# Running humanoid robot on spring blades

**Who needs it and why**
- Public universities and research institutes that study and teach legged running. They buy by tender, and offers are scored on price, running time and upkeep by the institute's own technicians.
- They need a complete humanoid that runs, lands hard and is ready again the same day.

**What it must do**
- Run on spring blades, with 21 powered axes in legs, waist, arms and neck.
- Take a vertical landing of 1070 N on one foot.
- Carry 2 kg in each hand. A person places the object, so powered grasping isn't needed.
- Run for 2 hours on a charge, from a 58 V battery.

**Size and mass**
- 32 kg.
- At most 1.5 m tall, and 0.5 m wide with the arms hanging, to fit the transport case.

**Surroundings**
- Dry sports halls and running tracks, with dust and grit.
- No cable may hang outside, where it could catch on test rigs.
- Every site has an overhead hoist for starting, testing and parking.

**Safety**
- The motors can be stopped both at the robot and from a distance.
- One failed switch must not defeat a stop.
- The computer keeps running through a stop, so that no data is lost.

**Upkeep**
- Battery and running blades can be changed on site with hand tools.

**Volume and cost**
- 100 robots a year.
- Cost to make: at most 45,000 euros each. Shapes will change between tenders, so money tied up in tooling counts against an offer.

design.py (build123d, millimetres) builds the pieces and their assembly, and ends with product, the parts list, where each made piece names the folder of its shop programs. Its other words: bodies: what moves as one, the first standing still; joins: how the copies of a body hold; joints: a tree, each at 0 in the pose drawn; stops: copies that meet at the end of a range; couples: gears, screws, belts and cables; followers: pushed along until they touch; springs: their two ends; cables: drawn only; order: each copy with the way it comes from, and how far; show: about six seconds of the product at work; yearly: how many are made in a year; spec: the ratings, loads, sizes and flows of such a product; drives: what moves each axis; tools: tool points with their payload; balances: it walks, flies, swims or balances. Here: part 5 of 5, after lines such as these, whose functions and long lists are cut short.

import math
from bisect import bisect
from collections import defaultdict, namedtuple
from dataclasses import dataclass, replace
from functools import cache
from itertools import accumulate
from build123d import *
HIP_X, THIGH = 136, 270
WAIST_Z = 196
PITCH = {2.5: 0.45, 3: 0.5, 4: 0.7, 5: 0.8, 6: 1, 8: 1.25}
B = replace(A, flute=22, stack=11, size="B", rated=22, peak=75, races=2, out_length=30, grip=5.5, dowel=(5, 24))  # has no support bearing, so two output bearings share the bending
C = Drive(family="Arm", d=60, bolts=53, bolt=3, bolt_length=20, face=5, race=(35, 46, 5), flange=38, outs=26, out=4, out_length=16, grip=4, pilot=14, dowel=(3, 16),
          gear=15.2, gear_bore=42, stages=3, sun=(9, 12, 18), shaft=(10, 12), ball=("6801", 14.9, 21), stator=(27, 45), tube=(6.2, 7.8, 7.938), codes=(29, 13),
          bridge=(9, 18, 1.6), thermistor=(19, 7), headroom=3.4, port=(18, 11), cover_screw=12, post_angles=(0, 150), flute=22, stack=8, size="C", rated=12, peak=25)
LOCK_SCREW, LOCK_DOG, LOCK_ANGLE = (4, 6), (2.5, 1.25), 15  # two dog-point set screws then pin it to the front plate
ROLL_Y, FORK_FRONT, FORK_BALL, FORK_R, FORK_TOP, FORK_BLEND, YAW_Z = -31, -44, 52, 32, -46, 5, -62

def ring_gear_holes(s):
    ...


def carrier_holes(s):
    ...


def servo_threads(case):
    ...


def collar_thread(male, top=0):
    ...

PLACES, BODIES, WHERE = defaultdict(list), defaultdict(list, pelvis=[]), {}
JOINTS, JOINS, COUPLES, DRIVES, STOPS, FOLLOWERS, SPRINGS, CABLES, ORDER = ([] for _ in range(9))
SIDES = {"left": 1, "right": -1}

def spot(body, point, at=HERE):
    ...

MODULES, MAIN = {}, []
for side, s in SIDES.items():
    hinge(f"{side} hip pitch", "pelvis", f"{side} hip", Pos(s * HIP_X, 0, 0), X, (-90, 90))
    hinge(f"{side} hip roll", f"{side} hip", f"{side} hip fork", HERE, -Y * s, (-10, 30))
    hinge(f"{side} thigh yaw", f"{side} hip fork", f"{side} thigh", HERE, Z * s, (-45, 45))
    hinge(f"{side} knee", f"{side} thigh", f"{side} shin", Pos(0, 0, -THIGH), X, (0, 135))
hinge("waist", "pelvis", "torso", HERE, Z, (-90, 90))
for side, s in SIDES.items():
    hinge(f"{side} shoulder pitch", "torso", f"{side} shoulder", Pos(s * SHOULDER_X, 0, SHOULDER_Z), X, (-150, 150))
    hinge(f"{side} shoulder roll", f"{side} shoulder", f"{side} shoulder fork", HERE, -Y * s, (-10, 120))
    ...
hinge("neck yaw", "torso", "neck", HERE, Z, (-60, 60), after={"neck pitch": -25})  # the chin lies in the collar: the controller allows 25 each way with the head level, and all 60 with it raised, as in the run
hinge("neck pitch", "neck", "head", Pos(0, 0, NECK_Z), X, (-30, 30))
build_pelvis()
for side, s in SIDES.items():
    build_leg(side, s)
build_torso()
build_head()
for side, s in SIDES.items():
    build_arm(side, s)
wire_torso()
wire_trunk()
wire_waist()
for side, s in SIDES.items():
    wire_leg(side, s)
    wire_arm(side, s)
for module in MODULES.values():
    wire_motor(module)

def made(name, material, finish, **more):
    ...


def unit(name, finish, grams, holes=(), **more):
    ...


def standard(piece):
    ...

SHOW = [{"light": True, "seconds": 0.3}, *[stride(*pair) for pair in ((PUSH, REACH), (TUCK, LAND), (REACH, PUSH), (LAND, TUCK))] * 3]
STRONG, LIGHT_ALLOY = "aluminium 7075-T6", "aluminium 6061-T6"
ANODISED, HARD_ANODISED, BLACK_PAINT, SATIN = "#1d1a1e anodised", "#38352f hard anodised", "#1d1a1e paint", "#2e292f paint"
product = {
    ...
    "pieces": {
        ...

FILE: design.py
        "Wave washer M3": {"bought": "DIN137 M3"},
        "Terminal guard": made("Terminal guard", "PA12", "black plastic"),
        "Leg cover": made("Leg cover", LIGHT_ALLOY, ANODISED),
        "Heat pad": unit("self-adhesive silicone thermal pad 40x5x1.5, 6 W/m K", "grey rubber", 1, material="silicone"),
        "Pelvis ring": made("Pelvis ring", STRONG, ANODISED),
        "Hip board spacer": unit("spacer 3.2x6x6", "brass", 1),
        "Hip board": made("Hip board", "FR4", "green plastic"),
        "Waist column": made("Waist column", LIGHT_ALLOY, ANODISED, threads=collar_thread(True, WAIST_Z)),
        "Yaw front plate": made("Yaw front plate", STRONG, "aluminium"),
        "Outer shim": unit("precision shim ring 59x65.9x0.2", "steel", 1.1),
        "Inner shim": unit("precision shim ring 50.1x57x0.2, from a set in steps of 0.01", "steel", 0.9),
        "Yaw output flange": made("Yaw output flange", STRONG, HARD_ANODISED),
        "Stator B": unit("frameless outer-rotor motor 6411 58 V 3.9 N m peak 28 A, with thermistor", "copper", 170),
        "Rotor shaft B": made("Rotor shaft B", STRONG, "aluminium"),
        "Magnet ring B": unit("frameless outer-rotor motor 6411 58 V 3.9 N m peak 28 A, with thermistor", "steel", 64),
        "Cable tube B": made("Cable tube B", LIGHT_ALLOY, "aluminium"),
        "Tube liner B": unit("PTFE cable sleeve %.1fx%.1fx%.1f" % B.liner, "white plastic", 0.8, material="PTFE"),
        "Can B": made("Can B", LIGHT_ALLOY, ANODISED),
        "Drive collar": made("Drive collar", STRONG, ANODISED, threads=collar_thread(False)),
        "Collar lock": unit("dog-point set screw ISO 4028 M4x6", "blackened steel", 0.4,
                            threads=[{"male": True, "d": LOCK_SCREW[0], "pitch": PITCH[LOCK_SCREW[0]], "from": [0, 0, LOCK_SCREW[1] - LOCK_DOG[1]], "to": [0, 0, 0]}]),
        "Belly front": made("Belly front", "PA12", SATIN),
        "Belly back": made("Belly back", "PA12", SATIN),
        "Hip link": made("Hip link", STRONG, ANODISED),
        "Hip link sleeve": unit("nylon cable sleeve 7x8x15", "black plastic", 0.2, material="PA6"),
        "Thigh": made("Thigh", STRONG, ANODISED, threads=collar_thread(True, THIGH + YAW_Z)),
        "Hip fork": made("Hip fork", STRONG, ANODISED),
        "Hip fork sleeve": unit("nylon cable sleeve 7x8x37", "black plastic", 0.5, material="PA6"),
        "Shin bracket": made("Shin bracket", STRONG, ANODISED),
        "Blade": made("Blade", STRONG, BLACK_PAINT),
        "Heel leaf": made("Heel leaf", STRONG, ANODISED),
        "Heel sole": made("Heel sole", "rubber", "black rubber"),
        "Toe sole": made("Toe sole", "rubber", "black rubber"),
        "Lock nut M5": {"bought": "ISO7040 M5", "finish": "blackened steel"},
        "Knee drive cheek": made("Knee drive cheek", STRONG, ANODISED),
        "Knee bearing cheek": made("Knee bearing cheek", STRONG, ANODISED),
        "Bearing 6806 outer ring": unit("ball bearing 6806-2RS 30x42x7", "steel", 16),
        "Bearing 6806 inner ring": unit("ball bearing 6806-2RS 30x42x7", "steel", 10),
        "Knee cap": made("Knee cap", LIGHT_ALLOY, "#8d7096 anodised"),
        "Hip cheek": made("Hip cheek", STRONG, ANODISED),
        "Hip cap": made("Hip cap", LIGHT_ALLOY, ANODISED),
        "Torso floor": made("Torso floor", LIGHT_ALLOY, ANODISED),
        "Lead cover": made("Lead cover", "PA12", "white plastic"),
        "Torso side": made("Torso side", LIGHT_ALLOY, ANODISED),
        "Foam strip": unit("self-adhesive foam strip 60x12x3", "black rubber", 0.4, material="foam"),
        "Shelf": made("Shelf", LIGHT_ALLOY, ANODISED),
        "Computer": unit("embedded computer 12 V 25 W with heat sink, Wi-Fi 6, Bluetooth 5.1 and six CAN FD channels", "aluminium", 420),
        "Brake resistor": unit("aluminium-clad resistor 3.3 ohm 50 W with leads", "aluminium", 35),
        "Deck": made("Deck", LIGHT_ALLOY, ANODISED),
        "Servo case": unit("hollow servo actuator 42 mm 58 V 36:1 6 N m peak, CAN", ANODISED, 170, servo_threads(True)),
        "Servo output": unit("hollow servo actuator 42 mm 58 V 36:1 6 N m peak, CAN", "steel", 30, servo_threads(False)),
        "Converter": unit("DC-DC converter 36-75 V to 12 V 60 W", "aluminium", 45),
        "Radio stop receiver": unit("radio emergency stop receiver 12 V with two relay contacts", "grey plastic", 18),
        "Arm front plate": made("Arm front plate", STRONG, ANODISED),
        "Arm output bearing outer ring": unit("crossed-roller bearing RAU3505 35x46x5", "steel", 12),
        "Arm output bearing inner ring": unit("crossed-roller bearing RAU3505 35x46x5", "steel", 11),
        "Arm O-ring": {"bought": "ORING 38x1.5", "material": "rubber NBR"},
        "Arm ring gear": unit("hollow three-stage planetary reducer set 60 mm 37:1 28 N m", "blackened steel", 125, ring_gear_holes(C)),
        "Arm planet carrier": unit("hollow three-stage planetary reducer set 60 mm 37:1 28 N m", "steel", 70, carrier_holes(C)),
        "Arm sun gear": unit("hollow three-stage planetary reducer set 60 mm 37:1 28 N m", "steel", 2),
        "Arm output flange": made("Arm output flange", STRONG, HARD_ANODISED),
        "Arm cable bush": made("Arm cable bush", "PA12", "white plastic"),
        "Bearing 6801 outer ring": {"bought": "BEARING 6801"},
        "Bearing 6801 inner ring": {"bought": "BEARING 6801"},
        "Stator C": unit("frameless outer-rotor motor 4508 58 V 1.2 N m peak 11 A, with thermistor", "copper", 60),
        "Rotor shaft C": made("Rotor shaft C", STRONG, "aluminium"),
        "Magnet ring C": unit("frameless outer-rotor motor 4508 58 V 1.2 N m peak 11 A, with thermistor", "steel", 32),
        "Arm rotor encoder ring": unit("magnetic nonius code disc 12x29, 32 and 31 pole pairs, on a hub", "dark grey plastic", 3),
        "Cable tube C": made("Cable tube C", LIGHT_ALLOY, "aluminium"),
        "Tube liner C": unit("PTFE cable sleeve %.1fx%.1fx%.1f" % C.liner, "white plastic", 0.4, material="PTFE"),
        "Arm output encoder ring": unit("plastic-bonded encoder magnet ring 7.8x13, two poles", "dark grey plastic", 1),
        "Can C": made("Can C", LIGHT_ALLOY, ANODISED),
        "Arm driver board": made("Arm driver board", "FR4", "green plastic"),
        "Arm cover": made("Arm cover", LIGHT_ALLOY, ANODISED),
        "Arm cup": made("Arm cup", LIGHT_ALLOY, ANODISED),
        "Spacer": unit("spacer 3.2x6x4", "brass", 0.7),
        "Power board": made("Power board", "FR4", "green plastic"),
        "Collar": made("Collar", "PA12", SATIN),
        "Chest left": made("Chest left", "PA12", SATIN),
        "Chest right": made("Chest right", "PA12", SATIN),
        "Badge": made("Badge", "PA12", "#8b838c paint"),
        "Back left": made("Back left", "PA12", SATIN),
        "Fan filter": unit("filter for a 40 mm fan, round mesh 36 mm in a closed frame 40x40x3", "black plastic", 3),
        "Fan": unit("fan 40x10 12 V 1 W", "black plastic", 14),
        "Lifting spacer": unit("spacer 8.4x16x12", "steel", 13.7),
        "Lifting bracket": made("Lifting bracket", "steel", "blackened steel"),
        "Back right": made("Back right", "PA12", SATIN),
        "Stop button": unit("emergency stop button 16 mm, two normally closed contacts, 24 V 3 A", "red plastic", 16),
        "Button nut": unit("emergency stop button 16 mm, two normally closed contacts, 24 V 3 A", "black plastic", 1),
        "Battery": unit("lithium battery pack 16S2P 58 V 6 Ah 60 A with protection board, thermistor, power button, charging socket, pull strap and keyed XT60 socket", "#23334d plastic", 1950),
        "Battery door": made("Battery door", "PA12", SATIN),
        "Neck bracket": made("Neck bracket", LIGHT_ALLOY, ANODISED),
        "Neck bush": unit("nylon bush 10x12x4", "white plastic", 0.2, material="PA6"),
        "Head frame": made("Head frame", LIGHT_ALLOY, ANODISED),
        "Face": made("Face", "PA12", SATIN),
        "Diffuser": made("Diffuser", "PA12", "white plastic"),
        "Light guide": made("Light guide", "acrylic", "clear"),
        "Visor": made("Visor", "acrylic", "#141216 plastic"),
        "Camera": unit("two-lens colour camera module USB 5 V 1.5 W", "black plastic", 20),
        "Light board": made("Light board", "FR4", "green plastic"),
        "Helmet": made("Helmet", "PA12", SATIN),
        "Shoulder link": made("Shoulder link", LIGHT_ALLOY, ANODISED),
        "Shoulder link sleeve": unit("nylon cable sleeve 4x5x12", "black plastic", 0.1, material="PA6"),
        "Shoulder fork": made("Shoulder fork", LIGHT_ALLOY, ANODISED),
        "Shoulder fork sleeve": unit("nylon cable sleeve 4x5x21", "black plastic", 0.17, material="PA6"),
        "Upper arm link": made("Upper arm link", LIGHT_ALLOY, ANODISED),
        "Upper arm outer left": made("Upper arm outer left", "PA12", SATIN),
        "Upper arm inner left": made("Upper arm inner left", "PA12", SATIN),
        "Forearm link": made("Forearm link", LIGHT_ALLOY, ANODISED),
        "Wrist flange": made("Wrist flange", LIGHT_ALLOY, ANODISED),
        "Palm left": made("Palm left", "PA12", SATIN),
        "Knuckle": made("Knuckle", "PA12", SATIN),
        "Finger short": made("Finger short", "PA12", SATIN),
        "Lock nut M3": {"bought": "ISO10511 M3", "finish": "blackened steel"},
        "Knuckle washer": unit("large washer ISO 7093 3.2x9x0.8", "blackened steel", 0.35),
        "Disc springs": unit("two nested disc spring washers DIN 2093 8x3.2x0.5", "blackened steel", 0.33),
        "Fingertip": made("Fingertip", "PA12", SATIN),
        "Finger long": made("Finger long", "PA12", SATIN),
        "Forearm outer left": made("Forearm outer left", "PA12", SATIN),
        "Forearm inner left": made("Forearm inner left", "PA12", SATIN),
        "Shoulder cheek": made("Shoulder cheek", LIGHT_ALLOY, ANODISED),
        "Shoulder cap": made("Shoulder cap", "PA12", SATIN),
        "Shoulder guard": made("Shoulder guard", "PA12", SATIN),
        "Guard post": made("Guard post", LIGHT_ALLOY, ANODISED),
        "Guard spring left": made("Guard spring left", "spring steel", "blackened steel"),
        "Upper arm outer right": made("Upper arm outer right", "PA12", SATIN),
        "Upper arm inner right": made("Upper arm inner right", "PA12", SATIN),
        "Palm right": made("Palm right", "PA12", SATIN),
        "Forearm outer right": made("Forearm outer right", "PA12", SATIN),
        "Forearm inner right": made("Forearm inner right", "PA12", SATIN),
        "Guard spring right": made("Guard spring right", "spring steel", "blackened steel"),
        **{piece: standard(piece) for piece in PLACES if " screw " in piece or piece.startswith("Dowel")},
    },
    "bodies": BODIES,
    "joins": JOINS,  # Screws in metal go in with medium threadlocker.
    "joints": JOINTS,
    "stops": STOPS,
    "couples": COUPLES,
    "followers": FOLLOWERS,
    "springs": SPRINGS,
    "drives": DRIVES,
    "tools": [{"on": f"Palm {side}-1", "at": spot(f"{side} hand", (-25 * s, 0, -70)), "payload_kg": 2} for side, s in SIDES.items()],
    "balances": True,
    # Battery rail: 58 V from the 16S2P pack through the power board's 40 A fuse; it feeds the motor rail and, through a 3 A fuse, both converters.
    # Motor rail: 58 V, 40 A (60 A in a push-off) behind two switches in series, each of two 1.5 milliohm transistors that lose 0.6 W apiece; it ramps up over 0.15 s.
    # Each switch takes its gate supply through a loop of its own, with one contact of the stop button and one of the radio receiver (stop cables); the controller tries both, and arms them anew after a stop.
    # Braking charges the pack; above 70 V the chopper puts 21 A into the brake resistor (brake cable). The drivers let go below 44 V.
    # Computer rail: 12 V, 5 A from the converter (converter and computer cables), for the computer and its two fans. The camera takes 5 V by USB from the computer.
    # Logic rail: 12 V, 1 A, made on the power board, for its controller, the stop loops, the receiver and the light board.
    # Trunk: the motor rail on 4 mm2 PTFE wire, from the power board's spring terminal through the waist to an XT60 on the hip board, whose plugs and fuses lie behind the column's windows.
    # Leg chains: from the hip board, 30 A fuse (60 A for a second), XT60, 2.5 mm2 PTFE wire and ring lugs; hip pitch, hip roll, thigh yaw and knee, each on a leg driver board (62 A phase peak, 28 A on the short stator).
    # Terminal, two lugs, washer and screw stand 7.3 high, 0.8 under the roof of the guard's hood.
    # Waist: from the hip board, 10 A fuse, XT30, 1.5 mm2, and a leg driver board. Neck: 3 A fuse, for both servos.
    # Arm chains: 6.3 A fuse, XT30, 0.5 mm2 and Pico-Lock plugs; shoulder pitch, shoulder roll, arm yaw and elbow, each on an arm driver board (7 A phase peak), then the wrist servo.
    # Ferrules, lugs and crimped contacts pass the cable ways one by one, and the Pico-Lock housings go on afterwards. No XT plug passes a joint.
    # Each of the six chains has a CAN FD bus of its own to the computer (buses cable), ended there and on its last board, at 1000 updates a second. The inertial sensor is on the power board, on the neck's bus.
    # Each stator's three phase leads and thermistor pair stand through its board, and are soldered under the open cover; both encoder chips sit on that board. There are no brakes.
    "cables": CABLES,
    "order": ORDER + MAIN,
    "show": SHOW,
    # Standing level on one leg asks 46 N m of the hip roll, and a run 41 rms, of 40 rated: its thermistor limits how long both last.
    "spec": {"grams": 32000, "volts": 58, "run_hours": 2, "loads": [{"on": "Toe sole-1", "newtons": 1070, "way": [0, 0, 1]}]},
}
